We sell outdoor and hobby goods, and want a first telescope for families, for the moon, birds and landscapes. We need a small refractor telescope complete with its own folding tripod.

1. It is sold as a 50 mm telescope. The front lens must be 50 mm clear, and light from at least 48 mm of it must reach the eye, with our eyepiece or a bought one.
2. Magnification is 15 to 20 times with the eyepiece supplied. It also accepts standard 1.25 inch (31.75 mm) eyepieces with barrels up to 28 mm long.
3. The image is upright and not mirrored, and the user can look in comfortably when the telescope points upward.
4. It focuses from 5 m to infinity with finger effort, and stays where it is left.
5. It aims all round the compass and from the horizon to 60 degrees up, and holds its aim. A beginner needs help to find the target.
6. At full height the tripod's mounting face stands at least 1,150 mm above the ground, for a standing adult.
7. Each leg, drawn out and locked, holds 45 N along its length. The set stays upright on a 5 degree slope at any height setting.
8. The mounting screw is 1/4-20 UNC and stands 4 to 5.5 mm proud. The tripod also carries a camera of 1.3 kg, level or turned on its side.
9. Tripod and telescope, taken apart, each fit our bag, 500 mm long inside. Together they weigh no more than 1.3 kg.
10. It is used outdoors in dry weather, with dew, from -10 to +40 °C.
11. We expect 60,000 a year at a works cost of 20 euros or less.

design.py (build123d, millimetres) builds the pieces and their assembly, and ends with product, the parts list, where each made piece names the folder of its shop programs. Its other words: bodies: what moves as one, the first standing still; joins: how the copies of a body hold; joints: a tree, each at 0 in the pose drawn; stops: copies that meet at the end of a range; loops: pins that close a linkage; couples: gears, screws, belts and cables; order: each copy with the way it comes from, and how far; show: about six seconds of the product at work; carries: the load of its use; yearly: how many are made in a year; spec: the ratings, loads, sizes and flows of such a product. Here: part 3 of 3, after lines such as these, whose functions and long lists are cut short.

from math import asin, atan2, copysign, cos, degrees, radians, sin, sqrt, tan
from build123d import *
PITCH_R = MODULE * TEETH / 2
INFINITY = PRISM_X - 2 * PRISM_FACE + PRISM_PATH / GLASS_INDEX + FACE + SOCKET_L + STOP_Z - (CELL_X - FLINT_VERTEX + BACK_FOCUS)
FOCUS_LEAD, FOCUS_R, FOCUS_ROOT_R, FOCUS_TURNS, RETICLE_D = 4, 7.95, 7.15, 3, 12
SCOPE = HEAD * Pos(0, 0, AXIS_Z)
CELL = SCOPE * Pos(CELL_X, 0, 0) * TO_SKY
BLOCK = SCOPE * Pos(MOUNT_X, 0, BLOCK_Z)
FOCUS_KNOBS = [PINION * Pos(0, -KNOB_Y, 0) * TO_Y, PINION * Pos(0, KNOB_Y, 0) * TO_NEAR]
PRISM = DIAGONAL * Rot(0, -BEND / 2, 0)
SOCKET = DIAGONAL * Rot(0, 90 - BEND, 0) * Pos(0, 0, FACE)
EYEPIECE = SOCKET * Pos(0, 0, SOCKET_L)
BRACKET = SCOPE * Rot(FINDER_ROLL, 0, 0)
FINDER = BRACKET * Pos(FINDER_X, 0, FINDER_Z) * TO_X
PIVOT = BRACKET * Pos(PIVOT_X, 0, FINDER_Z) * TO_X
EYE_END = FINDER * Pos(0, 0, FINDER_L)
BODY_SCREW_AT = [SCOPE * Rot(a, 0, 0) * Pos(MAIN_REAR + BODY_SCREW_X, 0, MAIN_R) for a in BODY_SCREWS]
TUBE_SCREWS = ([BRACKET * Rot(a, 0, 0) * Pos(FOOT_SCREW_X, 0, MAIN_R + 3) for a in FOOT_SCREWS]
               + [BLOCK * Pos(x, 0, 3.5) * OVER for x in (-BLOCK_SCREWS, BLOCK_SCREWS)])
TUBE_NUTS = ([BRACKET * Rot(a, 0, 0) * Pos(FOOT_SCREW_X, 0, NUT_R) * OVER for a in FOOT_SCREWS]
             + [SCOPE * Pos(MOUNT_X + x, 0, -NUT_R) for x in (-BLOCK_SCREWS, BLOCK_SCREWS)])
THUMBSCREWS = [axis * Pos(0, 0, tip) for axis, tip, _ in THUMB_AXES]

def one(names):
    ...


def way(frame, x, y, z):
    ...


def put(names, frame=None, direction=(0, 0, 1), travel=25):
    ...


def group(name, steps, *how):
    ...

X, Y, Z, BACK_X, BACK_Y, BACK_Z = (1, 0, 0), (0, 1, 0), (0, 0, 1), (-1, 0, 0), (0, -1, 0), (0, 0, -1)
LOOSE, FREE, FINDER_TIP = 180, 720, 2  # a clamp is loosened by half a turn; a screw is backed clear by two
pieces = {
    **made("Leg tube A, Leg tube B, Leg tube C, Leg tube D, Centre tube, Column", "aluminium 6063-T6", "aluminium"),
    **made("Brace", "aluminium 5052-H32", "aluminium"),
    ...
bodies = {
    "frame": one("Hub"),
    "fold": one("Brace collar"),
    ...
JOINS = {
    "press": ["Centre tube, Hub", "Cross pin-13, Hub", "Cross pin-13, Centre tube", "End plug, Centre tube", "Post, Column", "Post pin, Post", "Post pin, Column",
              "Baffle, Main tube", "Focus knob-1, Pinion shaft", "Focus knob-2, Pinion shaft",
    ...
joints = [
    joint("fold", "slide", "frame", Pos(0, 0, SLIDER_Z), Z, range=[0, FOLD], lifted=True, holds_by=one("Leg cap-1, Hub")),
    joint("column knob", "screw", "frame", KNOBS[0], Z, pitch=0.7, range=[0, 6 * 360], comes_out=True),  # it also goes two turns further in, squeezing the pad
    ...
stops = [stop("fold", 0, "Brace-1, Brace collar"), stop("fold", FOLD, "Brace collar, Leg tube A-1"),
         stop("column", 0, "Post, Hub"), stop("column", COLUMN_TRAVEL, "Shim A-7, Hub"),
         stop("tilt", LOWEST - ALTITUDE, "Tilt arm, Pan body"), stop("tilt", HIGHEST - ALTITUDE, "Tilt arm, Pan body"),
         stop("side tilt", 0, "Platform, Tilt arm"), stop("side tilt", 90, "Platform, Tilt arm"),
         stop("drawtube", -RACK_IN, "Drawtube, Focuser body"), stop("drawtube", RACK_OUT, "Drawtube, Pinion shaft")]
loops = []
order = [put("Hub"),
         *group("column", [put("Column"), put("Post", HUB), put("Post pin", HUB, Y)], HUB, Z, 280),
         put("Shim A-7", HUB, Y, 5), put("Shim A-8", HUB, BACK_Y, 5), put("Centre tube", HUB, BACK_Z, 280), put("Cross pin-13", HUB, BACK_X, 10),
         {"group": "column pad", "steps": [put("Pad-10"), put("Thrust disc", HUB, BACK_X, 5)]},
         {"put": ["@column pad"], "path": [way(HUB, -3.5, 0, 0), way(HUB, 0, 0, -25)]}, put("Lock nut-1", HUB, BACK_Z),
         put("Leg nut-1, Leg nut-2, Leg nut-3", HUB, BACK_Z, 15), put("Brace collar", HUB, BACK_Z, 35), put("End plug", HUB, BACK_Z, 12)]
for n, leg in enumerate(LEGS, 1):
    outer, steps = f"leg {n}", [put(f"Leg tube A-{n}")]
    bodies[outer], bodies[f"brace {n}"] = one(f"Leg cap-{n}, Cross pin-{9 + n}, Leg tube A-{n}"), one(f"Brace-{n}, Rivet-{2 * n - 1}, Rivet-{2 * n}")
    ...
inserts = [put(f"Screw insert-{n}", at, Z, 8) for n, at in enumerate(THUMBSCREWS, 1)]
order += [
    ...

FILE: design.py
    *group("telescope", [
        put("Main tube"), *group("block", [put("Mounting block"), put("Tripod insert", BLOCK, Z, 18)], BLOCK, BACK_Z),
        *group("bracket", [put("Finder bracket"), *inserts[:3], put("Pivot ring", PIVOT, BACK_Z, 10)], BRACKET),
        *[put(name, at) for name, at in zip(("Bracket screw-1", "Bracket screw-2", "Block screw-1", "Block screw-2"), TUBE_SCREWS)],
        *[{"put": [f"Tube nut-{n}"], "path": [way(at, 0, 0, 10), way(SCOPE, 90, 0, 0)]} for n, at in enumerate(TUBE_NUTS, 1)], put("Baffle", SCOPE, BACK_X, 90),
        *group("focuser", [put("Focuser body"), put("Trim insert", SCOPE), put("Drawtube", SCOPE, X, 60), inserts[3], put("Trim screw", SCOPE),
                           put("Pinion shaft", SCOPE, BACK_Z, 15), put("Tension spring", SCOPE, BACK_Z),
                           put("Pinion cover", SCOPE, BACK_Z), put("Cover screw-1, Cover screw-2, Cover screw-3, Cover screw-4", SCOPE, BACK_Z),
                           *[put(f"{name}-{n}", at, BACK_Z) for n, at in enumerate(FOCUS_KNOBS, 1) for name in ("Focus knob", "Knob disc")]], SCOPE, X),
        *[put(f"Body screw-{n}", at, Z, 12) for n, at in enumerate(BODY_SCREW_AT, 1)],
        *group("objective", [put("Lens cell"), put("Objective flint, Objective crown", CELL, Z, 30), put("Retaining ring", CELL), put("Dew shield", CELL)], CELL),
        *group("finder", [put("Finder tube"), put("Finder objective", FINDER, BACK_Z), put("Finder lens ring", FINDER, BACK_Z)], FINDER, BACK_Z, 70),
        {"group": "finder eye end", "steps": [put("Finder eye end"), put("Finder eye lens", FINDER), put("Reticle", FINDER, BACK_Z)]},
        {"put": ["@finder eye end"], "path": [way(FINDER, 0, 0, FOCUS_TURNS * FOCUS_LEAD), way(FINDER, 0, 0, 30)], "lead": FOCUS_LEAD, "at": list(EYE_END.position)},
        *group("diagonal", [put("Prism housing"), *group("prism", [put("Prism cover"), put("Prism", PRISM)], PRISM, BACK_Z, 45),
                            put("Diagonal nose", SCOPE, BACK_X), put("Eyepiece socket", SOCKET), inserts[4]], SCOPE, X),
        *group("eyepiece", [put("Eyepiece barrel"), *[put(name, EYEPIECE, BACK_Z, 40) for name in ("Eye lens flint, Eye lens crown", "Lens spacer", "Eyepiece lens", "Field stop")]], EYEPIECE),
        *[put(f"Thumbscrew-{n}", at, Z, 12) for n, at in enumerate(THUMBSCREWS, 1)]], SCOPE),
]

product = {
    "name": "Portable 50 mm refractor on a tripod",
    "yearly": 60000,
    "pieces": pieces,
    "bodies": bodies,
    "joins": [[*one(pair), how] for how, pairs in JOINS.items() for pair in pairs],
    "joints": joints,
    "stops": stops,
    "loops": loops,
    "couples": [{"follows": "drawtube", "drive": "focus", "ratio": radians(PITCH_R), "between": one("Drawtube, Pinion shaft")}],
    "order": order,
    "carries": [{"on": ["Platform-1"], "newtons": 15}],
    "show": [{"move": {"column knob": FREE, "pan knob": LOOSE, "handle": LOOSE}, "seconds": 0.6}, {"move": {"column": 150}, "seconds": 1},
             {"move": {"pan": -45, "tilt": 30}, "seconds": 1.6}, {"move": {"column knob": 0, "pan knob": 0, "handle": 0}, "seconds": 0.6},
             {"move": {"focus": degrees(-INFINITY / PITCH_R)}, "seconds": 2.2}],
    "spec": {"grams": 1000, "mates": [["Mounting screw-1", "1/4-20"]], "work": [{"drive": "focus", "by": "finger", "out": "drawtube", "travel": 58, "newtons": 2}]},
}
